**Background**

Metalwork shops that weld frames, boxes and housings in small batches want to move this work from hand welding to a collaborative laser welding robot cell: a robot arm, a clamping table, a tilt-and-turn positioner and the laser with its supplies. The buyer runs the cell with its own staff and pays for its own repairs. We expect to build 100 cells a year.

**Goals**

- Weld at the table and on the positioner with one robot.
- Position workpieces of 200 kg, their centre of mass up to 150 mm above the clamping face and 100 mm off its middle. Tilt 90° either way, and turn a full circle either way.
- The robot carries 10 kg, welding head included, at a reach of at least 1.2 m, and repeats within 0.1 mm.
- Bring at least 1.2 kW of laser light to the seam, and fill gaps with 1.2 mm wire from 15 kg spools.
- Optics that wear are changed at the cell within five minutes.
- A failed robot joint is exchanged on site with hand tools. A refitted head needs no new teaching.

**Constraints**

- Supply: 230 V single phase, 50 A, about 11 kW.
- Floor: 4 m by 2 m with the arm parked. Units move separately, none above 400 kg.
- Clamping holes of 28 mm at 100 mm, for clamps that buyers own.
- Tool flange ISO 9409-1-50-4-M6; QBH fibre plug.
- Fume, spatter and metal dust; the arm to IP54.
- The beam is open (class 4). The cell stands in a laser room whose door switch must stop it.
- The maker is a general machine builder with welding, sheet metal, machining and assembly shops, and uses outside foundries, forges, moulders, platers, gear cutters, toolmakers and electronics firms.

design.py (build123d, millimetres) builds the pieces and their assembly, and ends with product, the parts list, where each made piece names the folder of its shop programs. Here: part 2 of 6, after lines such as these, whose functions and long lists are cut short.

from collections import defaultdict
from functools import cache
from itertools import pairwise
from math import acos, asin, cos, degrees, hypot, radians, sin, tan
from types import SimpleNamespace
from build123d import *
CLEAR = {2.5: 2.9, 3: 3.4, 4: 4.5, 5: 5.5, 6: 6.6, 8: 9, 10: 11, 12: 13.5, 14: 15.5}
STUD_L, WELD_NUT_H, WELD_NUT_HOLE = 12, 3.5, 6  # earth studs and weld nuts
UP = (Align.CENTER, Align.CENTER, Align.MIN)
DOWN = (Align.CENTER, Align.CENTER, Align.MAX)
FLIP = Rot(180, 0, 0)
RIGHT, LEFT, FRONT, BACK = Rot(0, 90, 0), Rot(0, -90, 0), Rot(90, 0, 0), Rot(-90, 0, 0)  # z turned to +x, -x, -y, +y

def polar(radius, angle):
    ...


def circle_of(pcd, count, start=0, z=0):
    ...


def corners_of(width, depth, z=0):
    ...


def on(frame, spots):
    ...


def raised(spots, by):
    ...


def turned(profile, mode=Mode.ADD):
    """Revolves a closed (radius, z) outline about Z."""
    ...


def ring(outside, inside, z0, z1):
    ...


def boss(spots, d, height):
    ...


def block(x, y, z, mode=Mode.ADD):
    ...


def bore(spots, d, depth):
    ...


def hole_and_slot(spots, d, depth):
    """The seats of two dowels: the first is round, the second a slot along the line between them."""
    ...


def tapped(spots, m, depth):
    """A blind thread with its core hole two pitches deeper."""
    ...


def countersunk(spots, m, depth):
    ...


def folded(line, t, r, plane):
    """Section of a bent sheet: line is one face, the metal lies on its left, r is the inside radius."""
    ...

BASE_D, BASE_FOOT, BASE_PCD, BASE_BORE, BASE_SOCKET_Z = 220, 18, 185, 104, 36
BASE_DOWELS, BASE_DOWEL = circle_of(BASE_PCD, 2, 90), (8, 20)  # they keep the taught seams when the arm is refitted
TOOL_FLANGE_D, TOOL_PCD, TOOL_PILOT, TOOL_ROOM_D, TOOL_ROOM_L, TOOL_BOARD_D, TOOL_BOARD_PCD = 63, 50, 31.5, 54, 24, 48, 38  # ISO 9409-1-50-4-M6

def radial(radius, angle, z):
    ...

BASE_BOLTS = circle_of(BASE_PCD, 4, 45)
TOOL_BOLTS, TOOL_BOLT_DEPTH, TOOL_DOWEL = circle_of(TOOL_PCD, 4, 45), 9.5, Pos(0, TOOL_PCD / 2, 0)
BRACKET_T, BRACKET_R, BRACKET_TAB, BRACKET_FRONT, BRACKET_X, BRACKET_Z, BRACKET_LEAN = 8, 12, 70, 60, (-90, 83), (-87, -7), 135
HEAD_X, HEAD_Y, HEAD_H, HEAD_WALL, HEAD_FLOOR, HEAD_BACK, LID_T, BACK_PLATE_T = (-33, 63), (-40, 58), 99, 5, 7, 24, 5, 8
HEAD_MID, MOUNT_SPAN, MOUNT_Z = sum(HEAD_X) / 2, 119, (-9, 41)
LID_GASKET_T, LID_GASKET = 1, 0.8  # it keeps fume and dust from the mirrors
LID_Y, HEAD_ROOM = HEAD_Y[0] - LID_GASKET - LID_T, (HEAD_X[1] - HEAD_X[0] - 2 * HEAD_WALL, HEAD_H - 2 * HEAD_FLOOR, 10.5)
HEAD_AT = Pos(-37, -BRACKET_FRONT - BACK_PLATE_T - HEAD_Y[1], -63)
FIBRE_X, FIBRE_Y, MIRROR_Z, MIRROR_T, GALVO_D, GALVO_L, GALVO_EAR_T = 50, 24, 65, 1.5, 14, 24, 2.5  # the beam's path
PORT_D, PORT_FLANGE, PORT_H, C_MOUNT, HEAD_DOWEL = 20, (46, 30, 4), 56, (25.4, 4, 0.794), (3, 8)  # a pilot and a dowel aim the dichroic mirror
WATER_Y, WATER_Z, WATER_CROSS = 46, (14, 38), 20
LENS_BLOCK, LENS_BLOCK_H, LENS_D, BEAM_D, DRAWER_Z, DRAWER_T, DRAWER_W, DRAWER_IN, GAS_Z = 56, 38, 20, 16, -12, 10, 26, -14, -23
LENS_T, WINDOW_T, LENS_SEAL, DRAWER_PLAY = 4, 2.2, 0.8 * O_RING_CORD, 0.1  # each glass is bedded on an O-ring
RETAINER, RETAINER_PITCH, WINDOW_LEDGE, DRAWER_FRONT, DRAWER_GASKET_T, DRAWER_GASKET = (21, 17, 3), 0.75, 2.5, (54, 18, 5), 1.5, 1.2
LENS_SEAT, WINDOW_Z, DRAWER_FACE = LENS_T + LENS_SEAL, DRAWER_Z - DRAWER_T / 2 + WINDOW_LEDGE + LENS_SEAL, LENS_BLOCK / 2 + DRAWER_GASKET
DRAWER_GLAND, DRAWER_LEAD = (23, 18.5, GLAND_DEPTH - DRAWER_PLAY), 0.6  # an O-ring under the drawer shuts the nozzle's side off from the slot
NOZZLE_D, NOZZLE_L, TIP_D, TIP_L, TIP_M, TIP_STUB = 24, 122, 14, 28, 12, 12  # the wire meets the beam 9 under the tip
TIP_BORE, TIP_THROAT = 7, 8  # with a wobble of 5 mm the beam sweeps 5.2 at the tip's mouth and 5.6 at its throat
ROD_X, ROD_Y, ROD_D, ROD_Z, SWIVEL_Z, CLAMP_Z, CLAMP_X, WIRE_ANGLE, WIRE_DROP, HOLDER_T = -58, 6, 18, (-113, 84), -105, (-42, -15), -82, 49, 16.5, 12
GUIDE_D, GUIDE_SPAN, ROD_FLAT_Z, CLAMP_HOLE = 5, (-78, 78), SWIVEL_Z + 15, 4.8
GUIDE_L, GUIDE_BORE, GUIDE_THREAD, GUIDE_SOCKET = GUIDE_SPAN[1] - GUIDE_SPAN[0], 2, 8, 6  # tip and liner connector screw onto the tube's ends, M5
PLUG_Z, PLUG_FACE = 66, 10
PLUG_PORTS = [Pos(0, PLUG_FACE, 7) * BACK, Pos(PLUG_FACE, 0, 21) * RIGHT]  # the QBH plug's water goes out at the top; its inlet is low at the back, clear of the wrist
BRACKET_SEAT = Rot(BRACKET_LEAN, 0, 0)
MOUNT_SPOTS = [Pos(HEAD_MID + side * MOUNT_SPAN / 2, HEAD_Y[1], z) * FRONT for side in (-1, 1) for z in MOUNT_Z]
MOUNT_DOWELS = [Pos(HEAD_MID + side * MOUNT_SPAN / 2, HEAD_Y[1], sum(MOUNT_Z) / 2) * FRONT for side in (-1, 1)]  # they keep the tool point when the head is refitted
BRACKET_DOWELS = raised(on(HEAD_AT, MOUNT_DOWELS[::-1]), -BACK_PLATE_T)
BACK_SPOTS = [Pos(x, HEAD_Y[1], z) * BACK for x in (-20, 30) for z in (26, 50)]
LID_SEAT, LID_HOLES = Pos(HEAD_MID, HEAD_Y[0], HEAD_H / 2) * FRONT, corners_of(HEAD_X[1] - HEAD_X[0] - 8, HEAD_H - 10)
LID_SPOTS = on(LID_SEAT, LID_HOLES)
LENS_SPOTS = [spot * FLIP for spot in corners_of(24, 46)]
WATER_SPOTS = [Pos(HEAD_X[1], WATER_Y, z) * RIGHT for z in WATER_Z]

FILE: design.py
WATER_PLUG = Pos(WATER_CROSS, WATER_Y, 0) * FLIP
HEAD_SOCKET, SCREEN_WAY = Pos(-16, HEAD_Y[1], 80) * BACK, Pos(HEAD_MID + 18, LID_Y, 30) * FRONT
GALVO_SPOTS = [Pos(FIBRE_X, HEAD_Y[1], MIRROR_Z) * BACK, Pos(0, FIBRE_Y, HEAD_H) * Rot(0, 0, -90)]
GALVO_EARS = [Pos(*polar(12.5, angle)) for angle in (180, 270)]
MIRROR_TURNS = (-45, 135)  # the beam comes down from the fibre, goes left, then forward, and the dichroic mirror sends it down the nozzle; the galvanometers' offsets centre it
PORT_AT, PORT_SPOTS, PORT_DOWEL = Pos(0, 0, HEAD_H), circle_of(38, 2), Pos(-16, -10, 0)
LENS_DOWELS = circle_of(46, 2, 90)
DRAWER_SPOTS = [Pos(LENS_BLOCK / 2, y, DRAWER_Z) * RIGHT for y in (-22.5, 22.5)]
GAS_SPOT = Pos(0, LENS_BLOCK / 2, GAS_Z) * BACK
CLAMP_SPOTS = [Pos(-LENS_BLOCK / 2, ROD_Y + y, sum(CLAMP_Z) / 2) * LEFT for y in (-13, 13)]
CLAMP_LOCK = Pos(CLAMP_X, ROD_Y, sum(CLAMP_Z) / 2) * LEFT
HOLDER_AT = Pos(ROD_X, ROD_Y, SWIVEL_Z) * FRONT * Rot(0, 0, -WIRE_ANGLE)
HOLDER_LOCK = Pos(28, 8 - WIRE_DROP, HOLDER_T / 2) * BACK


def make_bracket():
    tail = polar(BRACKET_TAB / 2, BRACKET_LEAN - 180)
    with BuildPart() as bracket:
        section = folded([tail, (-BRACKET_FRONT, BRACKET_FRONT), (-BRACKET_FRONT, BRACKET_Z[0])], BRACKET_T, BRACKET_R, Plane.YZ)
        extrude(section, BRACKET_TAB / 2, both=True)
        block(BRACKET_X, (-BRACKET_FRONT, BRACKET_T - BRACKET_FRONT), BRACKET_Z)
        tab = BRACKET_SEAT * Pos(0, 0, BRACKET_T)
        bore(on(tab, TOOL_BOLTS), CLEAR[6], BRACKET_T)
        bore([tab], TOOL_PILOT, BRACKET_T)
        bore([tab * TOOL_DOWEL], 6, BRACKET_T)
        with BuildSketch(Plane.XZ.offset(BRACKET_FRONT)):  # ways for the flange screws and their key
            with Locations(*[(side * TOOL_PCD / 8**0.5, z) for side in (-1, 1) for z in (-31, -81)]):
                SlotOverall(32, 13, rotation=90)
        extrude(amount=-BRACKET_T, mode=Mode.SUBTRACT)
        bore([HEAD_AT * spot * Pos(0, 0, -BACK_PLATE_T) for spot in MOUNT_SPOTS], 5, BRACKET_T)
        hole_and_slot(BRACKET_DOWELS, 6, BRACKET_T)
    return bracket.part


def bush_profile():
    r, pilot = TOOL_PILOT / 2 + 0.025, TOOL_PILOT / 2 - 0.02
    return [(10, -4.5), (r - 0.5, -4.5), (pilot, -4), (pilot, 0), (r, 0.5), (r, BRACKET_T - 1), (r - 0.5, BRACKET_T - 0.5), (10, BRACKET_T - 0.5)]


def make_centring_bush():
    with BuildPart() as bush:
        turned(bush_profile())
    return bush.part


def make_back_plate():
    with BuildPart() as plate:
        with BuildSketch(Plane.XZ.offset(-HEAD_Y[1])):
            with Locations((HEAD_MID, 20)):
                RectangleRounded(MOUNT_SPAN + 15, 74, 4)
        extrude(amount=-BACK_PLATE_T)
        bore(MOUNT_SPOTS, CLEAR[5], BACK_PLATE_T)
        bore(MOUNT_DOWELS, 6, BACK_PLATE_T)
        countersunk([spot * Pos(0, 0, BACK_PLATE_T) for spot in BACK_SPOTS], 5, BACK_PLATE_T)
    return plate.part


def make_head_body():
    with BuildPart() as body:
        block(HEAD_X, HEAD_Y, (0, HEAD_H))
        with BuildSketch(Plane.XZ.offset(-HEAD_Y[0])):
            with Locations((HEAD_MID, HEAD_H / 2)):
                RectangleRounded(*HEAD_ROOM)
        extrude(amount=HEAD_Y[0] + HEAD_BACK - HEAD_Y[1], mode=Mode.SUBTRACT)
        bore([PORT_AT], PORT_D, HEAD_FLOOR)
        bore(on(PORT_AT, PORT_SPOTS), 3, HEAD_FLOOR + 2)
        bore([PORT_AT * PORT_DOWEL, *[spot * FLIP for spot in LENS_DOWELS]], HEAD_DOWEL[0], HEAD_DOWEL[1] / 2 + 0.5)
        bore([Pos(FIBRE_X, FIBRE_Y, HEAD_H)], 14, HEAD_FLOOR + 11)  # M14 x 1 for the fibre socket
        bore(GALVO_SPOTS, GALVO_D, HEAD_BACK)
        tapped(on(GALVO_SPOTS[0], GALVO_EARS), 3, 6.5)
        bore(on(GALVO_SPOTS[1], GALVO_EARS[1:]), 3, HEAD_FLOOR)
        tapped(on(GALVO_SPOTS[1], GALVO_EARS[:1]), 3, 6.5)
        bore([HEAD_SOCKET], 8, 8)  # M8 x 1 for the screen's socket
        bore([HEAD_SOCKET], 7, HEAD_BACK)
        bore([FLIP], BEAM_D + 0.5, HEAD_FLOOR)
        bore(LENS_SPOTS, 4, HEAD_FLOOR)
        tapped(LID_SPOTS, 3, 7.5)
        tapped(BACK_SPOTS, 5, 9.5)
        tapped([*WATER_SPOTS, WATER_PLUG], 5, 7)
        bore(WATER_SPOTS, 4.2, HEAD_X[1] - WATER_CROSS + 4)
        bore([WATER_PLUG], 4.2, WATER_Z[1] + 4)
    return body.part


def make_head_lid():
    with BuildPart() as lid:
        block(HEAD_X, (LID_Y, LID_Y + LID_T), (0, HEAD_H))
        bore(raised(LID_SPOTS, LID_GASKET + LID_T), CLEAR[3], LID_T)
        bore([SCREEN_WAY], 12.5, LID_T)
    return lid.part


def make_lid_gasket():
    with BuildPart() as gasket:
        with BuildSketch():
            RectangleRounded(HEAD_X[1] - HEAD_X[0], HEAD_H, 1)
            RectangleRounded(*HEAD_ROOM, mode=Mode.SUBTRACT)
            with Locations(*LID_HOLES):
                Circle(CLEAR[3] / 2, mode=Mode.SUBTRACT)
        extrude(amount=LID_GASKET_T)
    return gasket.part


def make_lens_block():
    with BuildPart() as lens:
        Box(LENS_BLOCK, LENS_BLOCK, LENS_BLOCK_H, align=DOWN)
        bore([Pos()], LENS_D + 0.1, LENS_SEAT)
        bore([Pos()], BEAM_D + 0.5, LENS_BLOCK_H)
        under = Pos(0, 0, -LENS_BLOCK_H) * FLIP
        bore([under], 20, 9.5)  # M20 x 1.5 for the nozzle tube
        bore([under], 18.5, 12.5)
        with BuildSketch(Plane.YZ.offset(LENS_BLOCK / 2)):
            with Locations((0, DRAWER_Z)):
                SlotCenterToCenter(DRAWER_W, DRAWER_T + 2 * DRAWER_PLAY)
        extrude(amount=DRAWER_IN - LENS_BLOCK / 2, mode=Mode.SUBTRACT)
        chamfer(lens.faces().sort_by(Axis.X)[-1].inner_wires()[0].edges(), DRAWER_LEAD)
        bore([spot * Pos(0, 0, LENS_BLOCK_H) for spot in LENS_SPOTS], CLEAR[4], LENS_BLOCK_H)
        bore(LENS_DOWELS, HEAD_DOWEL[0], HEAD_DOWEL[1] / 2)
        tapped(DRAWER_SPOTS, 3, 7)
        tapped(CLAMP_SPOTS, 4, 7.5)
        tapped([GAS_SPOT], 5, 7)
        bore([GAS_SPOT], 4.2, LENS_BLOCK / 2)
    return lens.part


def make_drawer():
    """Its nose stops on the slot's end; the window lies in a pocket that opens upward, under a threaded ring."""
    top, (wide, high, thick) = Pos(0, 0, DRAWER_Z + DRAWER_T / 2), DRAWER_FRONT
    with BuildPart() as drawer:
        block((DRAWER_IN, DRAWER_FACE), (-DRAWER_W / 2, DRAWER_W / 2), (DRAWER_Z - DRAWER_T / 2, DRAWER_Z + DRAWER_T / 2))
        chamfer(drawer.faces().sort_by(Axis.X)[0].edges(), 0.5)
        block((DRAWER_FACE, DRAWER_FACE + thick), (-wide / 2, wide / 2), (DRAWER_Z - high / 2, DRAWER_Z + high / 2))
        bore([top], RETAINER[0], top.position.Z - WINDOW_Z - WINDOW_T + 0.4)
        bore([top], RETAINER[0] - RETAINER_PITCH, DRAWER_T - WINDOW_LEDGE)
        bore([top], BEAM_D + 0.5, DRAWER_T)
        with BuildSketch(Plane.XY.offset(DRAWER_Z - DRAWER_T / 2)):
            Circle(DRAWER_GLAND[0] / 2)
            Circle(DRAWER_GLAND[1] / 2, mode=Mode.SUBTRACT)
        extrude(amount=DRAWER_GLAND[2], mode=Mode.SUBTRACT)
        bore(raised(DRAWER_SPOTS, DRAWER_GASKET + thick), CLEAR[3], thick)
    return drawer.part


def make_drawer_gasket():
    """Under the drawer's front: it keeps the gas in and the fume out."""
    with BuildPart() as gasket:
        with BuildSketch():
            RectangleRounded(*DRAWER_FRONT[:2], 1)
            Rectangle(DRAWER_W, DRAWER_T, mode=Mode.SUBTRACT)
            with Locations(*[(spot.position.Y, 0) for spot in DRAWER_SPOTS]):
                Circle(CLEAR[3] / 2, mode=Mode.SUBTRACT)
        extrude(amount=DRAWER_GASKET_T)
    return gasket.part


def make_retainer():
    outside, inside, height = RETAINER
    with BuildPart() as retainer:
        ring(outside, inside, 0, height)
        block((-outside, outside), (-0.75, 0.75), (height - 0.8, height), Mode.SUBTRACT)
    return retainer.part


def nozzle_profile():
    r, thread_r, way, deep = NOZZLE_D / 2, TIP_M / 2, (TIP_M - 1) / 2, TIP_STUB + 2 - NOZZLE_L
    return [(thread_r, -NOZZLE_L), (TIP_D / 2 + 1, -NOZZLE_L), (r, 10 - NOZZLE_L), (r, 0), (8.9, 0), (8.9, 2.5), (10, 2.5), (10, 6.5), (9, 7.5), (7, 7.5), (7, -50), (way, -50), (way, deep), (thread_r, deep)]


def make_nozzle_tube():
    with BuildPart() as tube:
        turned(nozzle_profile())
    return tube.part


def tip_profile():
    r, relief, mouth, throat = TIP_M / 2, TIP_M / 2 - 0.8, TIP_BORE / 2, TIP_THROAT / 2
    return [(mouth, -TIP_L), (mouth + 0.8, -TIP_L), (TIP_D / 2, -10), (TIP_D / 2, 0), (relief, 0), (relief, 2), (r, 2), (r, TIP_STUB - 0.7), (r - 0.7, TIP_STUB), (throat, TIP_STUB), (throat, -10), (mouth, -10)]


def make_nozzle_tip():
    with BuildPart() as tip:
        turned(tip_profile())
    return tip.part


def make_rod_clamp():
    with BuildPart() as clamp:
        block((CLAMP_X, -LENS_BLOCK / 2), (ROD_Y - 18, ROD_Y + 18), CLAMP_Z)
        bore([Pos(ROD_X, ROD_Y, CLAMP_Z[1])], ROD_D + 0.1, CLAMP_Z[1] - CLAMP_Z[0])
        bore([spot * Pos(0, 0, -CLAMP_X - LENS_BLOCK / 2) for spot in CLAMP_SPOTS], CLAMP_HOLE, -CLAMP_X - LENS_BLOCK / 2)
        bore([CLAMP_LOCK], 6, ROD_X - CLAMP_X)
    return clamp.part


def make_guide_rod():
    with BuildPart() as rod:
        boss([Pos(0, 0, ROD_Z[0])], ROD_D, ROD_Z[1] - ROD_Z[0])
        block((-ROD_D, ROD_D), (-ROD_D, 0), (ROD_Z[0], ROD_FLAT_Z), Mode.SUBTRACT)
        bore([Pos(0, 0, SWIVEL_Z) * FRONT], 6, ROD_D)
    return rod.part


def make_guide_holder():
    with BuildPart() as holder:
        with BuildSketch() as outline:
            Circle(13)
            with Locations((18, -WIRE_DROP)):
                Rectangle(54, 16)
            fillet(outline.vertices().filter_by(lambda v: abs(hypot(v.X, v.Y) - 13) < 0.01 and v.Y < -1 and v.X > 0), 3)
        extrude(amount=HOLDER_T)
        bore([Pos(0, 0, HOLDER_T)], CLEAR[6], HOLDER_T)
        bore([Pos(45, -WIRE_DROP, HOLDER_T / 2) * RIGHT], GUIDE_D + 0.1, 56)
        bore([HOLDER_LOCK], 4, 8)
    return holder.part


def make_galvanometer():
    """Its two ears seat it and set the way its mirror looks."""
    r = GALVO_D / 2 - 0.01
    with BuildPart() as galvo:
        turned([(0, -GALVO_L - 4), (1.5, -GALVO_L - 4), (1.5, -GALVO_L), (r - 0.5, -GALVO_L), (r, 0.5 - GALVO_L), (r, GALVO_EAR_T), (0, GALVO_EAR_T)])
        with BuildSketch():
            for ear in GALVO_EARS:
                SlotCenterPoint(tuple(0.7 * ear.position)[:2], tuple(ear.position)[:2], 7)
        extrude(amount=GALVO_EAR_T)
        bore(raised(GALVO_EARS, GALVO_EAR_T), CLEAR[3], GALVO_EAR_T)
    return galvo.part


def make_camera_port():
    pilot, t = PORT_D / 2 - 0.01, PORT_FLANGE[2]
    with BuildPart() as port:
        with BuildSketch():
            RectangleRounded(*PORT_FLANGE[:2], 4)
            Circle(pilot, mode=Mode.SUBTRACT)
        extrude(amount=t)
        turned([(7.5, -22), (8.5, -22), (8.5, -HEAD_FLOOR), (pilot - 0.5, -HEAD_FLOOR), (pilot, 0.5 - HEAD_FLOOR), (pilot, 0), (14.5, 0), (14.5, 44), (13, 46), (13, 50), (17, 52), (17, PORT_H),
                (C_MOUNT[0] / 2, PORT_H), (C_MOUNT[0] / 2, PORT_H + C_MOUNT[1]), (7.5, PORT_H + C_MOUNT[1])])
        bore(raised(PORT_SPOTS, t), CLEAR[3], t)
        bore(raised([PORT_DOWEL], t), HEAD_DOWEL[0] + 0.02, t)
    return port.part


def make_dichroic_mirror():
    """The slanted mirror on its stem, which hangs from the camera port; its coated face lies on the origin."""
    with BuildPart() as mirror_:
        with Locations(Rot(45, 0, 0)):
            Box(11, 17, MIRROR_T, align=UP)
        block((-2, 2), (5.6, 8.3), (5.8, HEAD_H - MIRROR_Z - 22))
    return mirror_.part


def make_camera():
    with BuildPart() as camera:
        Box(52, 44, 43, align=UP)
        fillet(camera.edges().filter_by(Axis.Z), 3)
        with BuildSketch(Plane.XY.offset(3), Plane.XY.offset(39.5)):  # the seams of its end plates
            Rectangle(60, 60)
            RectangleRounded(51, 43, 2.5, mode=Mode.SUBTRACT)
        extrude(amount=0.5, mode=Mode.SUBTRACT)
        boss([Pos(-10, 0, 43)], 8, 12)
        bore([FLIP], C_MOUNT[0], C_MOUNT[1] + 1)
    return camera.part


HEAD_SCREEN, HEAD_BEZEL, HEAD_PANE_Z = (69, 72), (80, 86, 8), 3


def make_head_screen_frame():
    """A bezel that slopes down to the glass."""
    with BuildPart() as frame:
        Box(*HEAD_BEZEL, align=UP)
        with BuildSketch(Plane.XY.offset(HEAD_PANE_Z)):
            Rectangle(*HEAD_SCREEN)
        extrude(amount=HEAD_BEZEL[2] - HEAD_PANE_Z, taper=-35, mode=Mode.SUBTRACT)
    return frame.part


def make_fibre_socket():
    with BuildPart() as socket:
        turned([(5, -7), (7, -7), (7, 0), (11, 0), (11, 44), (10.4, 44.5), (11, 45), (11, PLUG_Z - 2), (9, PLUG_Z), (6, PLUG_Z), (6, 30), (5, 30)])
    return socket.part


def make_fibre_plug():
    """The optics' water runs through the jacket round its mode stripper."""
    with BuildPart() as plug:
        turned([(0, -34), (6, -34), (6, 0), (7, 0), (7, 18), (13, 19), (13, 27), (0, 27)])
        block((PLUG_FACE, 14), (-9, 9), (15, 27), Mode.SUBTRACT)
        boss([spot * FLIP for spot in PLUG_PORTS], 10, PLUG_FACE)
        turned([(1.5, 4), (5, 4), (5, 24), (1.5, 24)], Mode.SUBTRACT)
        bore(PLUG_PORTS, 5, 6.5)
    return plug.part


def guide_profile():
    r, way = GUIDE_D / 2, GUIDE_BORE / 2
    return [(way, 0), (r - 0.5, 0), (r, 0.5), (r, GUIDE_L - 0.5), (r - 0.5, GUIDE_L), (way, GUIDE_L)]


def make_guide_tube():
    with BuildPart() as tube:
        turned(guide_profile())
    return tube.part


def make_guide_fitting(profile, flats):
    """It screws on until the tube's end seats on z = 0, and has two flats for a spanner."""
    with BuildPart() as fitting:
        turned([(GUIDE_D / 2, 0), (GUIDE_D / 2, -GUIDE_SOCKET), *profile])
        for side in (-1, 1):
            block(sorted((side * flats / 2, side * flats)), (-flats, flats), (1, 5), Mode.SUBTRACT)
    return fitting.part


GUIDE_TIP = [(4, -GUIDE_SOCKET), (4, 6), (1.8, 15), (0.7, 15), (0.7, 4), (1.4, 0)]  # a cone leads the wire into its hole
GUIDE_INLET = [(5, -GUIDE_SOCKET), (5, 8), (7, 10), (7, 31), (5.5, 33), (2, 33), (2, 3), (0.9, 0)]

# ---------------------------------------------------------------- table (origin: on the floor under its middle)

TABLE_H, FRAME_X, FRAME_Y, FRAME_Z, TUBE, TUBE_T, TUBE_R = 660, 613, 495, 128, 60, 4, 6
FACING, GRINDING = 1, 0.5  # what is milled off a plate's mating face and ground off a clamping face, after welding where it is welded
TOP_X, TOP_T, GRID, GRID_HOLE, COLUMNS, ROWS = 576, 15 - GRINDING, 100, 28, 12, 10  # clamping system 28
TOP_PAD, TOP_PAD_H, BEARER_X, BEARER_PAD_Y = (40, 40), 30, 400, 200  # the top stands on pads between its holes, so that a clamping bolt locks under each of them
BUSH_D, BUSH_L = 12, 12  # M8 bushes are welded into the tube
SKIN_T, SKIN_R, SKIN_SCREW_IN, SKIN_SCREW_Z = 1.5, 2, 12, (146, 490)
APRON_Y, APRON_Z = -545, (650, 560, 515)
TOP_SCREW_X, CASTOR_X, CASTOR_Y, PAD, PAD_T = (-500, -300, 0, 300, 500), 546, 438, 130, 8
ARM_AT = Pos(462, 380, TABLE_H) * Rot(0, 0, 90)
HANGER_T, HANGER_X, HANGER_Y, HANGER_Z, HANGER_LIP = 3, (520, 782), (-305, 175), 281, 22
CONTROL_BOX, CONTROL_AT = (148, 430, 312), Pos(700, -80, HANGER_Z + HANGER_T)
POST, POST_T, POST_R, POST_X, POST_Y, POST_ROOT, POST_RISE, POST_FOOT_T = 40, 3, 4.5, 767, -385, 590, 30, 6
PENDANT, PENDANT_TILT, CRADLE_T = (290, 215, 28), 35, 4
PENDANT_AT = Pos(803, -366, 863) * Rot(PENDANT_TILT, 0, 0)
FEEDER, FEEDER_FOOT, FEEDER_BAY, COVER_T = (240, 560, 350), 15, (80, 50, 25), 2  # it stands behind the table, clear of spatter; the spool's bay ends at this x, y and z
FEEDER_AT = Pos(-100, 960, FEEDER_FOOT) * Rot(0, 0, -90)
FRAME_TOP, SKIN_X = TABLE_H - TOP_T - TOP_PAD_H, FRAME_X + SKIN_T
RAIL_L, CROSS_L = 2 * (FRAME_X - TUBE), 2 * (FRAME_Y - TUBE)
TOP_SPOTS = [Pos(x, side * (FRAME_Y - TUBE / 2), TABLE_H) for x in TOP_SCREW_X for side in (-1, 1)] + corners_of(2 * BEARER_X, 2 * BEARER_PAD_Y, TABLE_H)
HANGER_SPOTS = [Pos(540, y, TABLE_H) for y in (-200, 100)]
POST_SPOTS = [Pos(FRAME_X, POST_Y + y, FRAME_TOP - TUBE / 2) * RIGHT for y in (-34, 34)]
END_SPOTS = [Pos(FRAME_X, side * (FRAME_Y - SKIN_SCREW_IN), z) * RIGHT for side in (-1, 1) for z in SKIN_SCREW_Z]
FACE_SPOTS = [Pos(side * (FRAME_X - SKIN_SCREW_IN), -FRAME_Y, z) * FRONT for side in (-1, 1) for z in SKIN_SCREW_Z]
TAB, TAB_T, TAB_NUT = (40, 40), 3, 6  # hold the front skin from behind
TAB_SPOTS = [Pos(side * (FRAME_X - TUBE - TAB[0] / 2), -FRAME_Y, SKIN_SCREW_Z[1]) * BACK for side in (-1, 1)]
TABLE_CASTOR = SimpleNamespace(height=FRAME_Z - PAD_T, wheel=80, width=32, plate=(92, 92, 8), holes=70, m=8, trail=28)
CABINET_CASTOR = SimpleNamespace(height=103, wheel=75, width=38, plate=(74, 74, 4), holes=60, m=6, trail=26)


def feet(size):
    """Where a bought box has its four threads, seen from below."""
    return [spot * FLIP for spot in corners_of(size[0] - 30, size[1] - 30)]


def box_section(size, wall, r, plane):
    with BuildSketch(plane) as section:
        RectangleRounded(size, size, r)
        RectangleRounded(size - 2 * wall, size - 2 * wall, r - wall, mode=Mode.SUBTRACT)
    return section.sketch


def make_beam(length, holes=(), d=BUSH_D):
    """A length of 60 x 60 x 4 tube along x, with holes or threads in its walls."""
    with BuildPart() as beam:
        extrude(box_section(TUBE, TUBE_T, TUBE_R, Plane.YZ), length / 2, both=True)
        if holes:
            bore(holes, d, TUBE_T + 1)
    return beam.part


LEG_L = FRAME_TOP - FRAME_Z
LEG_THREADS = [spot for z in SKIN_SCREW_Z for spot in (Pos(z - FRAME_Z - LEG_L / 2, TUBE / 2 - SKIN_SCREW_IN, -TUBE / 2) * FLIP, Pos(z - FRAME_Z - LEG_L / 2, TUBE / 2, SKIN_SCREW_IN - TUBE / 2) * BACK)]
POST_HOLES = [Pos(spot.position.Y, -TUBE / 2, 0) * FRONT for spot in POST_SPOTS]


def make_top_pad():
    with BuildPart() as pad:
        Box(*TOP_PAD, TOP_PAD_H, align=DOWN)
        tapped([Pos()], 8, 14)
    return pad.part


def make_castor_pad():
    with BuildPart() as pad:
        with BuildSketch():
            RectangleRounded(PAD, PAD - 20, 6)
        extrude(amount=PAD_T)
        bore(corners_of(TABLE_CASTOR.holes, TABLE_CASTOR.holes, PAD_T), TABLE_CASTOR.m, PAD_T)
    return pad.part


def make_castor_plate(c):
    with BuildPart() as plate:
        with BuildSketch():
            RectangleRounded(*c.plate[:2], 7)
        extrude(amount=-c.plate[2])
        bore(corners_of(c.holes, c.holes), CLEAR[c.m], c.plate[2])
    return plate.part


def make_castor_fork(c):
    top, axle, cheek = -c.plate[2], c.wheel / 2 - c.height, c.width / 2 + 2
    with BuildPart() as fork:
        with Locations((0, 0, top)):
            Cylinder(cheek + 5, 18, align=DOWN)
        for x in (cheek, -cheek - 3):
            with BuildSketch(Plane.YZ.offset(x)):
                Polygon((-13, top - 12), (-c.trail - 12, axle), (-c.trail - 5, axle - 10), (-c.trail + 9, axle - 10), (13, top - 24), (13, top - 12), align=None)
            extrude(amount=3, dir=(1, 0, 0))
        with Locations(Pos(0, -c.trail, axle) * RIGHT):
            Cylinder(5, 2 * cheek + 7)
        with BuildSketch(*[Plane(Pos(0, -c.trail, axle) * side).offset(cheek + 3) for side in (RIGHT, LEFT)]):  # head and nut of the axle bolt
            RegularPolygon(8, 6, major_radius=False)
        extrude(amount=7)
        block((-cheek, cheek), (10, 42), (top - 22, top - 16))  # brake pedal
    return fork.part


def make_castor_wheel(c):
    with BuildPart() as wheel:
        with Locations(Pos(0, -c.trail, c.wheel / 2 - c.height) * RIGHT):
            Cylinder(c.wheel / 2, c.width)
            fillet(wheel.edges().filter_by(GeomType.CIRCLE), 4)
            Cylinder(5, c.width, mode=Mode.SUBTRACT)
    return wheel.part


def make_table_top():
    with BuildPart() as top:
        with BuildSketch(Plane.XY.offset(TABLE_H)):
            Rectangle(2 * TOP_X, 2 * FRAME_Y)
            grid = [(GRID * (i - (COLUMNS - 1) / 2), GRID * (k - (ROWS - 1) / 2)) for i in range(COLUMNS) for k in range(ROWS)]
            with Locations(*[(x, y) for x, y in grid if hypot(x - ARM_AT.position.X, y - ARM_AT.position.Y) > (BASE_BORE + GRID_HOLE) / 2]):  # none opens into the arm's base
                Circle(GRID_HOLE / 2, mode=Mode.SUBTRACT)
        extrude(amount=-TOP_T)
        countersunk(TOP_SPOTS, 8, TOP_T)
        bore(on(ARM_AT, BASE_BOLTS), 10, TOP_T)
        bore(on(ARM_AT, BASE_DOWELS), BASE_DOWEL[0], BASE_DOWEL[1] / 2)
        bore(HANGER_SPOTS, 6, TOP_T)
    return top.part


def make_end_skin(for_post=False):
    with BuildPart() as skin:
        section = folded([(TOP_X + 0.5, TABLE_H - SKIN_T), (FRAME_X, TABLE_H - SKIN_T), (FRAME_X, FRAME_Z)], SKIN_T, SKIN_R, Plane.XZ)
        extrude(section, FRAME_Y, both=True)
        bore(raised(END_SPOTS, SKIN_T), CLEAR[4], SKIN_T)
        if for_post:
            bore(raised(POST_SPOTS, SKIN_T), CLEAR[8], SKIN_T)
    return skin.part


def make_rear_skin():
    with BuildPart() as skin:
        block((-SKIN_X, SKIN_X), (-FRAME_Y - SKIN_T, -FRAME_Y), (FRAME_Z, TABLE_H))
        bore(raised(FACE_SPOTS, SKIN_T), CLEAR[4], SKIN_T)
    return skin.part


APRON = [(-FRAME_Y, FRAME_Z), (-FRAME_Y, APRON_Z[2]), (APRON_Y, APRON_Z[1]), (APRON_Y, APRON_Z[0] - 6), (APRON_Y + 16, TABLE_H - SKIN_T), (-FRAME_Y - 0.5, TABLE_H - SKIN_T)]


def make_front_skin():
    with BuildPart() as skin:
        extrude(folded(APRON, SKIN_T, SKIN_R, Plane.YZ), SKIN_X, both=True)
        bore(raised(FACE_SPOTS[::2], SKIN_T), CLEAR[4], SKIN_T)
    return skin.part


def make_apron_cheek():
    with BuildPart() as cheek:
        with BuildSketch(Plane.YZ) as outline:
            Polygon((APRON[-1][0], APRON_Z[2] + 0.45), *APRON[2:], align=None)
            fillet(outline.vertices().filter_by(lambda v: v.X < -FRAME_Y - 10 or v.Y < -FRAME_Y - 10), SKIN_R)
        extrude(amount=SKIN_T / 2, both=True)
    return cheek.part


def make_hanger():
    shelf = HANGER_Z + HANGER_T
    with BuildPart() as hanger:
        line = [(HANGER_X[0], TABLE_H), (SKIN_X, TABLE_H), (SKIN_X, HANGER_Z), (HANGER_X[1], HANGER_Z), (HANGER_X[1], HANGER_Z + HANGER_LIP)]
        extrude(folded(line, HANGER_T, HANGER_T, Plane.XZ.offset(-HANGER_Y[0])), HANGER_Y[1] - HANGER_Y[0], dir=(0, 1, 0))
        lip = [(HANGER_Y[0] - 4, shelf - HANGER_LIP), (HANGER_Y[0] - 4, HANGER_Z), (HANGER_Y[0] + 10, HANGER_Z)]
        extrude(folded(lip, HANGER_T, HANGER_T, Plane.YZ.offset(SKIN_X + 7)), HANGER_X[1] - SKIN_X - 14, dir=(1, 0, 0))
        bore(raised(HANGER_SPOTS, HANGER_T), CLEAR[6], HANGER_T)
        bore(raised(on(CONTROL_AT, feet(CONTROL_BOX)), HANGER_T), CLEAR[6], HANGER_T)
    return hanger.part

def make_post_foot():
    with BuildPart() as foot:
        with BuildSketch(Plane.YZ.offset(SKIN_X)):
            with Locations((POST_Y, POST_ROOT + 6)):
                RectangleRounded(96, 76, 5)
        extrude(amount=POST_FOOT_T)
        bore(raised(POST_SPOTS, SKIN_T + POST_FOOT_T), CLEAR[8], POST_FOOT_T)
    return foot.part


OUTRIGGER_RUN = POST_X - SKIN_X - POST_FOOT_T
OUTRIGGER_L, KNEE_Z, KNEE = OUTRIGGER_RUN / cos(radians(POST_RISE)), POST_ROOT + OUTRIGGER_RUN * tan(radians(POST_RISE)), (90 - POST_RISE) / 2
POST_L = PENDANT_AT.position.Z + (POST_Y - PENDANT_AT.position.Y) * tan(radians(PENDANT_TILT)) - CRADLE_T / cos(radians(PENDANT_TILT)) - KNEE_Z
OUTRIGGER_CUTS = ({"bevel": POST_RISE}, {"bevel": -KNEE})
POST_CUTS = ({"bevel": KNEE}, {"mitre": PENDANT_TILT})


def make_post_tube(length, cuts):
    """A mitred length of 40 x 40 x 3 tube from x = 0."""
    with BuildPart() as tube:
        extrude(box_section(POST, POST_T, POST_R, Plane.YZ.offset(-POST)), length + 2 * POST, dir=(1, 0, 0))
        for x, cut, keep in ((0, cuts[0], Keep.TOP), (length, cuts[1], Keep.BOTTOM)):
            split(bisect_by=Plane((x, 0, 0), z_dir=(1, -tan(radians(cut.get("mitre", 0))), -tan(radians(cut.get("bevel", 0))))), keep=keep)
    return tube.part


CRADLE, CRADLE_PLAY, PENDANT_STUDS, PENDANT_STUD = (190, 130), 0.5, [Pos(x, 42, 0) for x in (-70, 70)], (10, 20, 3)  # neck, head and its height


def make_pendant_cradle():
    """The pendant hangs by the two studs on its back in these slots, and lifts off up the slope."""
    r, run = (PENDANT_STUD[0] + CRADLE_PLAY) / 2, CRADLE[1] / 2 - PENDANT_STUDS[0].position.Y
    with BuildPart() as cradle:
        with BuildSketch():
            RectangleRounded(*CRADLE, 10)
            with Locations(*on(Pos(0, CRADLE_PLAY / 2), PENDANT_STUDS)):
                Circle(r, mode=Mode.SUBTRACT)
                Polygon((-r, 0), (r, 0), (r, run - 10), (r + 6, run), (-r - 6, run), (-r, run - 10), align=None, mode=Mode.SUBTRACT)
        extrude(amount=-CRADLE_T)
    return cradle.part


PENDANT_EAR, PENDANT_SCREEN, PENDANT_SPLIT = (PENDANT[0] / 2 - 2, PENDANT[1] / 2 - 32), (248, 164), 16
PANE_T, PANE_BED, PANE_ROOM, PENDANT_PANE = 2, 1, 1.5, Pos(0, 5, PENDANT[2])
PENDANT_GLAND = Pos(PENDANT[0] / 2 - 6, 6 - PENDANT[1] / 2, 9) * Rot(0, 0, -38) * RIGHT


def pane_pocket(at, size):
    with Locations(at):
        Box(size[0] + 2 * PANE_ROOM, size[1] + 2 * PANE_ROOM, PANE_T + PANE_BED, align=DOWN, mode=Mode.SUBTRACT)


def make_pane_bed(size):
    """The frame of foam tape under a screen's glass."""
    with BuildPart() as bed:
        Box(*size, PANE_BED, align=DOWN)
        Box(size[0] - 12, size[1] - 12, PANE_BED, align=DOWN, mode=Mode.SUBTRACT)
    return bed.part


def make_pendant_shell(front):
    with BuildPart() as shell:
        with BuildSketch(Plane.XY.offset(PENDANT_SPLIT)):
            RectangleRounded(*PENDANT[:2], 14)
            with Locations(PENDANT_EAR):
                Circle(31)
        extrude(amount=PENDANT[2] - PENDANT_SPLIT if front else -PENDANT_SPLIT)
        fillet(shell.edges().group_by(Axis.Z)[-1 if front else 0], 4)
        if front:
            pane_pocket(PENDANT_PANE, PENDANT_SCREEN)
        else:
            boss([PENDANT_GLAND], 13, 30)
            boss([spot * FLIP for spot in PENDANT_STUDS], PENDANT_STUD[0], CRADLE_T + CRADLE_PLAY)
            boss([spot * FLIP for spot in raised(PENDANT_STUDS, -CRADLE_T - CRADLE_PLAY)], *PENDANT_STUD[1:])
    return shell.part


def make_mushroom(d, stem):
    with BuildPart() as button:
        turned([(0, 0), (0.3 * d, 0), (0.3 * d, stem), (d / 2, stem + 3), (d / 2, stem + 12), (0, stem + 12)])
        fillet(button.edges().sort_by(Axis.Z)[-1], 5)
    return button.part


def make_bought_box(size, m):
    """A closed unit with four threads in its floor."""
    with BuildPart() as case:
        Box(*size, align=UP)
        fillet(case.edges().filter_by(Axis.Z), 4)
        bore(feet(size), m, 3 * m)
    return case.part


CONTROL_FACE = Pos(0, -CONTROL_BOX[1] / 2, 0) * FRONT
CONTROL_STOP = CONTROL_FACE * Pos(40, 248, 0)


def make_control_box():
    with BuildPart() as case:
        add(make_bought_box(CONTROL_BOX, 6))
        with BuildSketch(Plane(CONTROL_FACE)):  # filter cover
            with Locations((-5, 38)):
                RectangleRounded(124, 60, 4)
        extrude(amount=2)
        boss(on(CONTROL_FACE * Pos(-5, 38, 2), corners_of(111, 46)), 6, 1.5)
        with BuildSketch(Plane(CONTROL_FACE * Pos(-5, 38, 2))):
            with GridLocations(0, 8, 1, 5):
                SlotOverall(92, 3)
        extrude(amount=-2, mode=Mode.SUBTRACT)
        block((CONTROL_BOX[0] / 2, CONTROL_BOX[0] / 2 + 7), (-190, -160), (222, 234))
        with BuildSketch(Plane.YZ):  # carrying strap
            with Locations((0, CONTROL_BOX[2])):
                RectangleRounded(180, 36, 14)
                RectangleRounded(140, 24, 10, mode=Mode.SUBTRACT)
        extrude(amount=14, both=True)
    return case.part


def make_feeder_case():
    (w, d, h), (x, y, z) = FEEDER, FEEDER_BAY
    with BuildPart() as case:
        Box(w, d, h, align=UP)
        block((-w / 2, x), (-d / 2, y), (z, h), Mode.SUBTRACT)
        boss(feet((w - 20, d - 20)), 35, FEEDER_FOOT)
        boss([SPOOL_AT * Pos(0, 0, -10)], 80, 10)
        boss([SPOOL_AT], SPOOL_HUB, SPOOL_W + 20)
    return case.part


SPOOL_AT, SPOOL_HUB, SPOOL_W = Pos(FEEDER_BAY[0] - 10, -115, 187) * LEFT, 50, 100  # for a K300 spool


def make_spool_cover():
    """It lifts off for a new spool and for threading."""
    (w, d, h), (x, y, z) = FEEDER, FEEDER_BAY
    with BuildPart() as cover:
        block((-w / 2, w / 2), (-d / 2, y + 20), (h, h + COVER_T))
        block((-w / 2, COVER_T - w / 2), (-d / 2, y - 0.5), (z, h))
        block((-w / 2, x - 0.5), (-d / 2, COVER_T - d / 2), (z, h))
    return cover.part


def make_spool():
    with BuildPart() as spool:
        turned([(25.3, 0), (150, 0), (150, 6), (132, 6), (132, SPOOL_W - 6), (150, SPOOL_W - 6), (150, SPOOL_W), (25.3, SPOOL_W)])
    return spool.part


# ---------------------------------------------------------------- positioner (origin: on the floor under the crossing of its axes)

POSITIONER_AT, TILT_Z, TILT_POSE, TURN_POSE = Pos(1323, 220, 0), 445, 24, 13
BED_X, BED_Y, FOOT_T, FOOT, SEAT_T, SOLE_T, EYE_X, EYE_PAD, EYE_PAD_T = 442, 260, 25, (80, 130), 20 - FACING, 15 - FACING, 240, (40, 40), 25
EYE_SHANK = 20.5  # DIN 580 M12: its collar seats with 4.5 to spare under the shank
UPRIGHT_IN, UPRIGHT_W, UPRIGHT_R, UPRIGHT_LEAN, WRAP_T, CHEEK_T, OUTER_T, WINDOW_D, WINDOW_PCD = 287, 151, 122, 6.5, 4, 20, 6, 180, 198
DRIVE_CHEEK_T, OUTER_FACE = CHEEK_T - FACING, UPRIGHT_W - 6  # the outer cheek lies back in its wrap
ANCHOR_FOOT, ANCHOR_HOLE = (80, 60), Pos(-20, 0, 0)  # for two M12 floor anchors
UPRIGHT_DROP = TILT_Z - FOOT_T - TUBE - SEAT_T - SOLE_T
SOLE_BOLTS, CABLE_HOLE = corners_of(100, 376), Pos(0, -257, 0)
SOLE_DOWELS, SOLE_DOWEL = circle_of(376, 2, 90), (10, 30)  # they put both uprights on one line
HOOD_R, HOOD_L, HOOD_DROP, HOOD_T = 112, 152, 122, 2
DRUM_D, DRUM_WALL, DRUM_Z, DECK_T, DRUM_FLOOR_T, DISH_D, DISH_H, DISH_T, DISH_PCD = 340, 8, (-175, 96), 20 - FACING, 6, 290, 27, 1.5, 310
TRUNNION_D, TRUNNION_WALL, TRUNNION_X, DISC_D, DISC_T, DISC_PCD, DISC_COUNTERBORE = 160, 8, (138, 217), 250, 20, 215, 20
CRADLE_FLANGE_T, DISC_SPIGOT, DISC_RECESS = DISC_T - FACING, 5, 6  # spigots centre the cradle on its drive and on its idle shaft
PLATE_FLATS, PLATE_Z, PLATE_T, SKIRT_H, SKIRT_T, HUB_D, HUB_WALL, HUB_FOOT_T = 600, 345, 15 - GRINDING, 194.5, 12, 219, 8, 15 - FACING  # at full tilt the corners pass the uprights by 10
CYCLO = SimpleNamespace(flange=235, flange_t=25, body=190, body_l=60, output=168, proud=6, pcd=213, screws=12, output_pcd=GRID * 2**0.5, spigot=60)
TILT_SERVO = SimpleNamespace(frame=130, length=225, pilot=110, pcd=145, m=8, shaft=22, flange=12, ratio=161, bolts=8)
TURN_SERVO = SimpleNamespace(frame=80, length=160, pilot=70, pcd=90, m=5, shaft=19, flange=8, ratio=153, bolts=4)
IDLE_D, IDLE_BORE, IDLE_BOLTS, IDLE_L = 40, 20, corners_of(102, 102), 130  # for a UCF208 flange bearing
IDLE_M, IDLE_FLANGE_T, IDLE_WASHER = 14, 16, (28, 15, 2.5)  # at 55 kN a screw, the washers put 133 MPa on the cast iron
CYCLO_FACE = CYCLO.flange_t + CYCLO.proud
HUB_Z = DRUM_Z[1] + DECK_T + CYCLO_FACE
CYCLO_SPOTS, WINDOW_SPOTS, DISC_SPOTS, DISH_SPOTS = circle_of(CYCLO.pcd, CYCLO.screws, 15), circle_of(WINDOW_PCD, 4, 45), circle_of(DISC_PCD, 8, 22.5), circle_of(DISH_PCD, 6)
DRIVE_SPOTS = circle_of(CYCLO.output_pcd, TILT_SERVO.bolts, 45, DISC_T)
SKIRT_SIDE = PLATE_FLATS * tan(radians(22.5))


def make_plate(size, t, holes=(), d=0, r=6):
    """A rectangular plate with one size of hole."""
    with BuildPart() as plate:
        with BuildSketch():
            RectangleRounded(*size, r)
        extrude(amount=t)
        if holes:
            bore(raised(holes, t), d, t)
    return plate.part


def make_upright_plate(length, t, bolt_d, dowel_seats):
    """An upright's sole, or its seat on the bed."""
    with BuildPart() as plate:
        add(make_plate((UPRIGHT_W + 8, length), t, SOLE_BOLTS, bolt_d))
        dowel_seats(raised(SOLE_DOWELS, t), SOLE_DOWEL[0], t)
    return plate.part


def make_upright_seat():
    return make_upright_plate(2 * BED_Y - 20, SEAT_T, 12, hole_and_slot)


def make_upright_sole():
    return make_upright_plate(420, SOLE_T, CLEAR[12], bore)


def make_disc(d, t, *holes):
    """A round plate; holes: pairs of places and diameter."""
    with BuildPart() as disc:
        Cylinder(d / 2, t, align=UP)
        for spots, size in holes:
            bore(raised(spots, t), size, t)
    return disc.part


def arch(r, lean, leg):
    """A round top on two leaning legs: where it meets the right leg, and that leg's foot."""
    x, y = polar(r, lean)
    return (x, y), (x + leg * sin(radians(lean)), y - leg * cos(radians(lean)))


def arch_face(r, lean, leg):
    (x, y), (foot_x, foot_y) = arch(r, lean, leg)
    with BuildSketch() as face:
        with BuildLine():
            Polyline((x, y), (foot_x, foot_y), (-foot_x, foot_y), (-x, y))
            ThreePointArc((-x, y), (0, r), (x, y))
        make_face()
    return face.sketch


UPRIGHT_LEG = (UPRIGHT_DROP + (UPRIGHT_R - WRAP_T) * sin(radians(UPRIGHT_LEAN))) / cos(radians(UPRIGHT_LEAN))


def make_wrap(r, t, lean, leg, width):
    with BuildPart() as wrap:
        with BuildSketch():
            with BuildLine():
                for radius in (r, r - t):
                    (x, y), (foot_x, foot_y) = arch(radius, lean, leg)
                    ThreePointArc((-x, y), (0, radius), (x, y))
                    Line((x, y), (foot_x, foot_y))
                    Line((-x, y), (-foot_x, foot_y))
                outer, inner = arch(r, lean, leg)[1], arch(r - t, lean, leg)[1]
                Line(outer, inner)
                Line((-outer[0], outer[1]), (-inner[0], inner[1]))
            make_face()
        extrude(amount=width, dir=(0, 0, 1))
    return wrap.part


def make_cheek(t, *holes):
    """A plate that fills an upright's wrap."""
    with BuildPart() as cheek:
        extrude(arch_face(UPRIGHT_R - WRAP_T, UPRIGHT_LEAN, UPRIGHT_LEG), t, dir=(0, 0, 1))
        for spots, size in holes:
            bore(raised(spots, t), size, t)
    return cheek.part


def make_drive_cheek():
    return make_cheek(DRIVE_CHEEK_T, ([Pos()], CYCLO.body + 0.05), (CYCLO_SPOTS, 10), ([CABLE_HOLE], 30))


def make_idle_cheek():
    return make_cheek(CHEEK_T, ([Pos()], IDLE_D + 15), (IDLE_BOLTS, IDLE_M), ([CABLE_HOLE], 30))


def make_outer_cheek():
    return make_cheek(OUTER_T, ([Pos()], WINDOW_D), (WINDOW_SPOTS, 6), ([CABLE_HOLE], 30))


def make_hood_end():
    with BuildPart() as end:
        extrude(arch_face(HOOD_R - HOOD_T, 0, HOOD_DROP - HOOD_T), HOOD_T, dir=(0, 0, 1))
        bore(raised(WINDOW_SPOTS, HOOD_T), CLEAR[6], HOOD_T)
    return end.part


def make_drum():
    with BuildPart() as drum:
        ring(DRUM_D, DRUM_D - 2 * DRUM_WALL, *DRUM_Z)
        with Locations(RIGHT):
            Cylinder(TRUNNION_D / 2 + 0.1, DRUM_D + 2, mode=Mode.SUBTRACT)
    return drum.part


def make_drum_deck():
    return make_disc(DRUM_D, DECK_T, ([Pos()], CYCLO.body + 0.05), (CYCLO_SPOTS, 10))


def make_drum_floor():
    return make_disc(DRUM_D, DRUM_FLOOR_T, ([Pos()], DISH_D - 10), (DISH_SPOTS, 5))


def make_cradle_flange():
    return make_disc(DISC_D, CRADLE_FLANGE_T, ([Pos()], CYCLO.spigot + 0.05), (DISC_SPOTS, CLEAR[10]))


def idle_disc_profile():
    r, seat = DISC_D / 2, CYCLO.spigot / 2
    return [(seat + 0.5, 0), (r - 1, 0), (r, 1), (r, DISC_T - 1), (r - 1, DISC_T), (seat + 0.5, DISC_T), (seat, DISC_T - 0.5), (seat, 0.5)]


def make_idle_disc():
    with BuildPart() as disc:
        turned(idle_disc_profile())
        bore(raised(DISC_SPOTS, DISC_T), 10, DISC_T)
    return disc.part


def drive_disc_profile():
    """A recess for the reducer's spigot, and a spigot of its own for the cradle."""
    r, seat, spigot, way, top = DISC_D / 2, CYCLO.spigot / 2 + 0.025, CYCLO.spigot / 2 - 0.005, 20, DISC_T + DISC_SPIGOT
    return [(seat + 0.5, 0), (r - 1, 0), (r, 1), (r, DISC_T - 1), (r - 1, DISC_T), (spigot, DISC_T), (spigot, top - 1), (spigot - 1, top), (way, top), (way, DISC_RECESS), (seat, DISC_RECESS), (seat, 0.5)]


def make_drive_disc():
    with BuildPart() as disc:
        turned(drive_disc_profile())
        bore(raised(DISC_SPOTS, DISC_T), 10, DISC_T)
        bore(DRIVE_SPOTS, CLEAR[12], DISC_T)
        bore(DRIVE_SPOTS, DISC_COUNTERBORE, 12.5)
    return disc.part


def make_hub_foot():
    return make_disc(HUB_D + 16, HUB_FOOT_T, ([Pos()], CYCLO.spigot + 0.05), (circle_of(CYCLO.output_pcd, TURN_SERVO.bolts, 45), CLEAR[12]))


def idle_profile():
    """Pressed into its disc up to the collar; the end that stands through centres it in the cradle."""
    spigot, seat, shaft = CYCLO.spigot / 2 - 0.005, CYCLO.spigot / 2 + 0.04, IDLE_D / 2 - 0.015
    collar = UPRIGHT_IN - TRUNNION_X[1] - CRADLE_FLANGE_T - 2
    return [(IDLE_BORE / 2, -10), (spigot - 1, -10), (spigot, -9), (spigot, 0), (seat, 1), (seat, DISC_T), (38, DISC_T), (38, collar), (shaft, collar), (shaft, IDLE_L - 1), (shaft - 1, IDLE_L), (IDLE_BORE / 2, IDLE_L)]


def make_idle_shaft():
    with BuildPart() as shaft:
        turned(idle_profile())
    return shaft.part


DISH_LINE, DISH_R = [(0, 0), (DISH_D / 2, 0), (DISH_D / 2, DISH_H), (DISH_PCD / 2 + 12, DISH_H)], 5


def make_dish():
    with BuildPart() as dish:
        revolve(folded(DISH_LINE, DISH_T, DISH_R, Plane.XZ), Axis.Z)
        bore(raised(DISH_SPOTS, DISH_H + DISH_T), CLEAR[5], DISH_T)
    return dish.part


def make_plate_top():
    with BuildPart() as top:
        with BuildSketch():
            RegularPolygon(PLATE_FLATS / 2, 8, major_radius=False, rotation=22.5)
            grid = [GRID * (k - 2.5) for k in range(6)]
            with Locations(*[(x, y) for x in grid for y in grid if abs(x) + abs(y) <= 3 * GRID]):
                Circle(GRID_HOLE / 2, mode=Mode.SUBTRACT)
        extrude(amount=-PLATE_T)
    return top.part


def make_skirt():
    """One side of the octagon; its outer face looks along +y."""
    inner = SKIRT_SIDE / 2 - SKIRT_T * tan(radians(22.5))
    with BuildPart() as side:
        with BuildSketch():
            Polygon((-inner, -SKIRT_T / 2), (inner, -SKIRT_T / 2), (SKIRT_SIDE / 2, SKIRT_T / 2), (-SKIRT_SIDE / 2, SKIRT_T / 2), align=None)
        extrude(amount=(SKIRT_H - PLATE_T) / 2, both=True)
        bore(on(Pos(0, SKIRT_T / 2, PLATE_T / 2) * BACK, [Pos(), *corners_of(GRID, GRID)]), GRID_HOLE, SKIRT_T)
    return side.part


def servo_spots(servo, z=0):
    return circle_of(servo.pcd, 4, 45, z)


def make_cyclo_case(servo):
    with BuildPart() as case:
        turned([(servo.pilot / 2, -CYCLO.body_l), (CYCLO.body / 2, -CYCLO.body_l), (CYCLO.body / 2, 0), (CYCLO.flange / 2, 0), (CYCLO.flange / 2, CYCLO.flange_t),
                (CYCLO.output / 2 + 0.5, CYCLO.flange_t), (CYCLO.output / 2 + 0.5, 18 - CYCLO.body_l), (servo.pilot / 2, 18 - CYCLO.body_l)])
        bore(raised(CYCLO_SPOTS, CYCLO.flange_t), CLEAR[10], CYCLO.flange_t)
        bore(raised(CYCLO_SPOTS, CYCLO.flange_t), 17, 11)
        bore([spot * FLIP for spot in servo_spots(servo, -CYCLO.body_l)], servo.m, 16)
    return case.part


def make_cyclo_output(servo):
    with BuildPart() as output:
        turned([(17, 18.5 - CYCLO.body_l), (CYCLO.output / 2, 18.5 - CYCLO.body_l), (CYCLO.output / 2, CYCLO_FACE), (CYCLO.spigot / 2, CYCLO_FACE), (CYCLO.spigot / 2, CYCLO_FACE + 5), (0, CYCLO_FACE + 5), (0, 5), (17, 5)])
        bore(circle_of(CYCLO.output_pcd, servo.bolts, 45, CYCLO_FACE), 12, 24)
    return output.part


def make_servo_case(servo):
    with BuildPart() as case:
        with BuildSketch():
            RectangleRounded(servo.frame, servo.frame, servo.frame / 10)
        extrude(amount=-servo.flange)
        Cylinder(servo.frame / 2 - 1, servo.length - 30, align=DOWN)
        Cylinder(servo.frame / 2 - 10, servo.length, align=DOWN)  # brake and encoder
        Cylinder(servo.pilot / 2, 4, align=UP)
        bore(servo_spots(servo), CLEAR[servo.m], servo.flange)
        bore([Pos(0, 0, 4)], servo.shaft + 0.4, servo.length - 40)
    return case.part


def make_servo_shaft(servo):
    """With a parallel key to DIN 6885."""
    with BuildPart() as shaft:
        Cylinder(servo.shaft / 2, servo.length - 5, align=UP)
        block((0, servo.shaft / 2 + 2.5), (-3, 3), (servo.length - 31, servo.length - 7))
    return shaft.part


def make_input_gear(servo):
    with BuildPart() as gear:
        ring(32, servo.shaft + 0.04, 0, 45)
        block((0, servo.shaft / 2 + 2.8), (-3.02, 3.02), (0, 45), Mode.SUBTRACT)
    return gear.part


def make_bearing_unit():
    with BuildPart() as unit_:
        with BuildSketch():
            RectangleRounded(130, 130, 14)
        extrude(amount=IDLE_FLANGE_T)
        Cylinder(46, 36, align=UP)
        bore([Pos(0, 0, 36)], 53.4, 36)
        bore(raised(IDLE_BOLTS, IDLE_FLANGE_T), IDLE_M + 2, IDLE_FLANGE_T)
    return unit_.part


INSERT_LOCK = radial(IDLE_D / 2 + 8, 90, 43)


def make_bearing_insert():
    with BuildPart() as insert:
        ring(53, IDLE_D, 0, 49)
        bore([INSERT_LOCK], 6, 9)
    return insert.part


def make_eye_bolt():
    with BuildPart() as eye:
        with Locations(Pos(0, 0, 27) * RIGHT):
            Torus(21, 6)
        Cone(15, 11, 10, align=UP)
        Cylinder(6, EYE_SHANK, align=DOWN)
    return eye.part


# ---------------------------------------------------------------- laser cabinet (origin: on the floor under its middle)

CABINET_AT, CAB_X, CAB_Y, CAB_Z, CAB_T, CAB_CORNER, CAB_RETURN = Pos(-1147, 212, 0), 297, 342, (CABINET_CASTOR.height, 953), 2, 20, 60
SLOPE, SLOPE_RUN, FLOOR_T, SHELF_Z, SHELF_Y, SHELF_LIP = 25, 138, 6, (545, 660), 300, 25
SHELF_FRONT, TRAY_X, TRAY_BACK, TRAY_T, EAR_T = -SHELF_Y - CAB_T, 230, 205, 4, 2.5  # the laser and the tray of electrics slide out through the door
TRAY_Z, SHELF_SPOTS = SHELF_Z[1] + TRAY_T, [Pos(x, SHELF_FRONT, -14) * FRONT for x in (-200, 200)]
BROW_Y = CAB_CORNER + 2 - CAB_Y
BROW_Z = CAB_Z[1] - SLOPE_RUN * tan(radians(SLOPE))
ROOF_LINE = [(-CAB_Y, BROW_Z), (BROW_Y, BROW_Z), (BROW_Y + SLOPE_RUN, CAB_Z[1]), (CAB_Y, CAB_Z[1])]
SIDE_PANEL, SIDE_PANEL_Z, REAR_PANEL, REAR_PANEL_Z, FAN_Z = (600, 650), 465, (450, 630), 440, 325
DOOR_X, DOOR_Z, DOOR_DEPTH, CONSOLE_Z, CONSOLE_H, CONSOLE_BACK = (-252, 292), (103, 808), 20, (817, 902), 973, -183
CONSOLE_Y = -CAB_Y - DOOR_DEPTH
CONSOLE_END, CONSOLE_BLEND, CONSOLE_SPIGOT = 14, 12, 8  # a rounded cheek closes each end
CONSOLE_RUN = (CONSOLE_H - CONSOLE_Z[1]) / tan(radians(SLOPE))
CONSOLE_LINE = [(CONSOLE_Y, CONSOLE_Z[0]), (CONSOLE_Y, CONSOLE_Z[1]), (CONSOLE_Y + CONSOLE_RUN, CONSOLE_H), (CONSOLE_BACK + 8, CONSOLE_H), (CONSOLE_BACK + 8, CAB_Z[1] + CAB_T), (CONSOLE_BACK + 34, CAB_Z[1] + CAB_T)]
CONSOLE_FACE = Pos(0, CONSOLE_Y + CONSOLE_RUN / 2, (CONSOLE_H + CONSOLE_Z[1]) / 2) * Rot(SLOPE, 0, 0) * Pos(0, 0, SKIN_T)
SCREEN, SCREEN_AT, BUTTON_X, STOP_X = (208, 146), CONSOLE_FACE * Pos(-114, 0, 0), (79, 144), 209
CONSOLE_SPOTS = [Pos(x, CONSOLE_BACK + 24, CAB_Z[1] + CAB_T) for x in (-200, 20, 240)]
SIDE_SPOTS = on(Pos(CAB_X, 0, SIDE_PANEL_Z) * RIGHT, corners_of(SIDE_PANEL[1] - 20, SIDE_PANEL[0] - 20))
REAR_FACE = Pos(0, CAB_Y, 0) * Rot(0, 0, 180) * FRONT  # x to the left, y up
REAR_SPOTS = on(REAR_FACE * Pos(0, REAR_PANEL_Z, 0), corners_of(REAR_PANEL[0] - 24, REAR_PANEL[1] - 24))
HANDLE_AT, HANDLE_SPAN, RECESS_AT, RECESS = REAR_FACE * Pos(0, 790, 0), 420, REAR_FACE * Pos(-140, 880, 0), (100, 72, 20)
ISOLATOR_AT = RECESS_AT * Pos(0, 0, -RECESS[2])
REAR_VENT, REAR_VENT_COUNT, REAR_VENT_PITCH, REAR_VENT_SLOT = (115, 880), (8, 5), 20, (17, 6)
CHILLER, CHILLER_AT, CHILLER_FOOT_T, DUCT_D, DUCT_PLATE, DUCT_T = (440, 520, 400), Pos(0, -20, CAB_Z[0] + FLOOR_T), 4, 355, 368, 1
CHILLER_SPOTS, DUCT_SPOTS = corners_of(400, CHILLER[1] + 20), corners_of(DUCT_PLATE - 28, DUCT_PLATE - 28)
CHILLER_OUTLET = Pos(0, CHILLER[1] / 2, FAN_Z - CHILLER_AT.position.Z) * BACK
LASER, LASER_FRONT_T, FIBRE_OUT, GLAND_Z = (440, 450, 80), 3, (-100, 40), 700  # the fibre runs straight from the laser's back into the hose
LASER_AT = Pos(0, SHELF_FRONT + LASER[1] / 2, SHELF_Z[0])
LASER_FACE = Pos(0, -LASER[1] / 2 - LASER_FRONT_T, LASER[2] / 2) * FRONT
HOSE_GLAND, MAINS_GLAND = REAR_FACE * Pos(-FIBRE_OUT[0], SHELF_Z[0] + FIBRE_OUT[1], SKIN_T), REAR_FACE * Pos(170, GLAND_Z, SKIN_T)
FILLER_AT, DRAIN_AT, LEVEL_AT = REAR_FACE * Pos(-178, 640, SKIN_T), REAR_FACE * Pos(-257, 160, 0), REAR_FACE * Pos(-257, 225, 0)
GLANDS = {name: REAR_FACE * Pos(125 - 40 * k, GLAND_Z, SKIN_T) for k, name in enumerate(("turn", "tilt", "control", "box mains", "feeder", "gas", "interlock"))}
KEY_SWITCH_AT = REAR_FACE * Pos(-160, GLAND_Z, SKIN_T)  # outside, so that the door to the mains stays locked in use
LATCH_AT, LATCH_GRIP, TONGUE_T, SQUARE = Pos(-184, CONSOLE_Y - SKIN_T, 508) * FRONT, DOOR_DEPTH + SKIN_T + CAB_T, 4, 8
HINGE_Z, HINGE_D, HINGE_L, HINGE_ARM, DOOR_GAP, DOOR_SWING = (220, 690), 12, 60, (48, 26, 6), 1.5, 118
BUFFER_SPOTS, BUFFER_L = [Pos(CAB_RETURN - CAB_X - 6, -CAB_Y, z) * FRONT for z in (300, 700)], DOOR_DEPTH + 0.8  # the latch draws the door onto them
STUDS = {"shelf": Pos(250, -20, SHELF_Z[1]), "tray": Pos(205, -200, TRAY_Z), "door": Pos(200, CONSOLE_Y, 770) * BACK, "console": Pos(200, CONSOLE_Y, 860) * BACK, "side": Pos(CAB_X, 200, 750) * LEFT,
         "rear": REAR_FACE * Pos(-80, 590, 0) * FLIP, "outside": REAR_FACE * Pos(-222, 114, 0)}
LIGHT_AT = Pos(DOOR_X[0] - 6, -CAB_Y, 467) * FRONT
LIGHT_LEAD = LIGHT_AT * Pos(0, 230, 0)
PEG_AT, PEG_D, PEG_L, PEG_DISC_T = Pos(CAB_X, 312, 548) * RIGHT, 20, 112, 4
PEG_BACKING, PEG_BACKING_T = (200, 18), 8  # spreads a pull on the peg over the wall
CAB_CASTORS = [Pos(x, y, CAB_Z[0]) for x in (-258, 258) for y in (-272, 300)]
ELECTRICS = {"Breaker board": ((216, 75, 90), (-105, -235)), "Safety relay": ((45, 100, 100), (60, -225)), "Drive contactor": ((45, 80, 85), (130, -225)),
             "Process controller": ((150, 110, 45), (-135, -80)), "Head supply": ((100, 110, 38), (2, -80)), "Control supply": ((159, 97, 30), (142, -80)),
             "Servo drive": ((70, 170, 140), (-175, 95), (-85, 95)), "Gas valve": ((60, 60, 70), (30, 120)), "Mains filter": ((90, 150, 70), (140, 90)),
             "Contact block": ((22.5, 100, 100), (20, -225)), "Earth bar": ((28, 150, 20), (208, 95))}
EARTH_WAYS = [12 * (5.5 - k) for k in range(12)]  # a terminal for each earth wire, from the back
SCREEN_T, SCREEN_PANE, SCREEN_FEET, ISOLATOR_FEET = 7, (164, 106), (SCREEN[0] + 18, SCREEN[1] + 18), (66, 66)


def make_cabinet_wall(side):
    """The right wall (side 1) or the left (-1), with rounded corner posts."""
    inner = CAB_X - CAB_RETURN
    with BuildPart() as wall:
        section = folded([(inner, -CAB_Y), (CAB_X, -CAB_Y), (CAB_X, CAB_Y), (inner, CAB_Y)], CAB_T, CAB_CORNER - CAB_T, Plane.XY.offset(CAB_Z[0]))
        extrude(section, CAB_Z[1] - CAB_Z[0], dir=(0, 0, 1))
        with BuildSketch(Plane.YZ) as above:
            Polygon(*ROOF_LINE, (CAB_Y, CAB_Z[1] + 9), (-CAB_Y, CAB_Z[1] + 9), align=None)
            for corner, r in ((ROOF_LINE[1], 2 * CAB_T), (ROOF_LINE[2], CAB_T)):
                fillet(above.vertices().sort_by_distance(corner)[0], r)
        extrude(amount=CAB_X + 1, dir=(1, 0, 0), mode=Mode.SUBTRACT)
        with BuildSketch(Plane.YZ.offset(CAB_X)):
            with Locations((0, SIDE_PANEL_Z)):
                RectangleRounded(SIDE_PANEL[0] - 44, SIDE_PANEL[1] - 44, 8)
        extrude(amount=-CAB_T, mode=Mode.SUBTRACT)
        bore(SIDE_SPOTS, WELD_NUT_HOLE, CAB_T)
        if side < 0:
            mirror(about=Plane.YZ, mode=Mode.REPLACE)
            bore([LIGHT_LEAD], 6, CAB_T)
        else:
            bore([DRAIN_AT], 20.5, CAB_T)
            bore([LEVEL_AT], 8, CAB_T)
    return wall.part
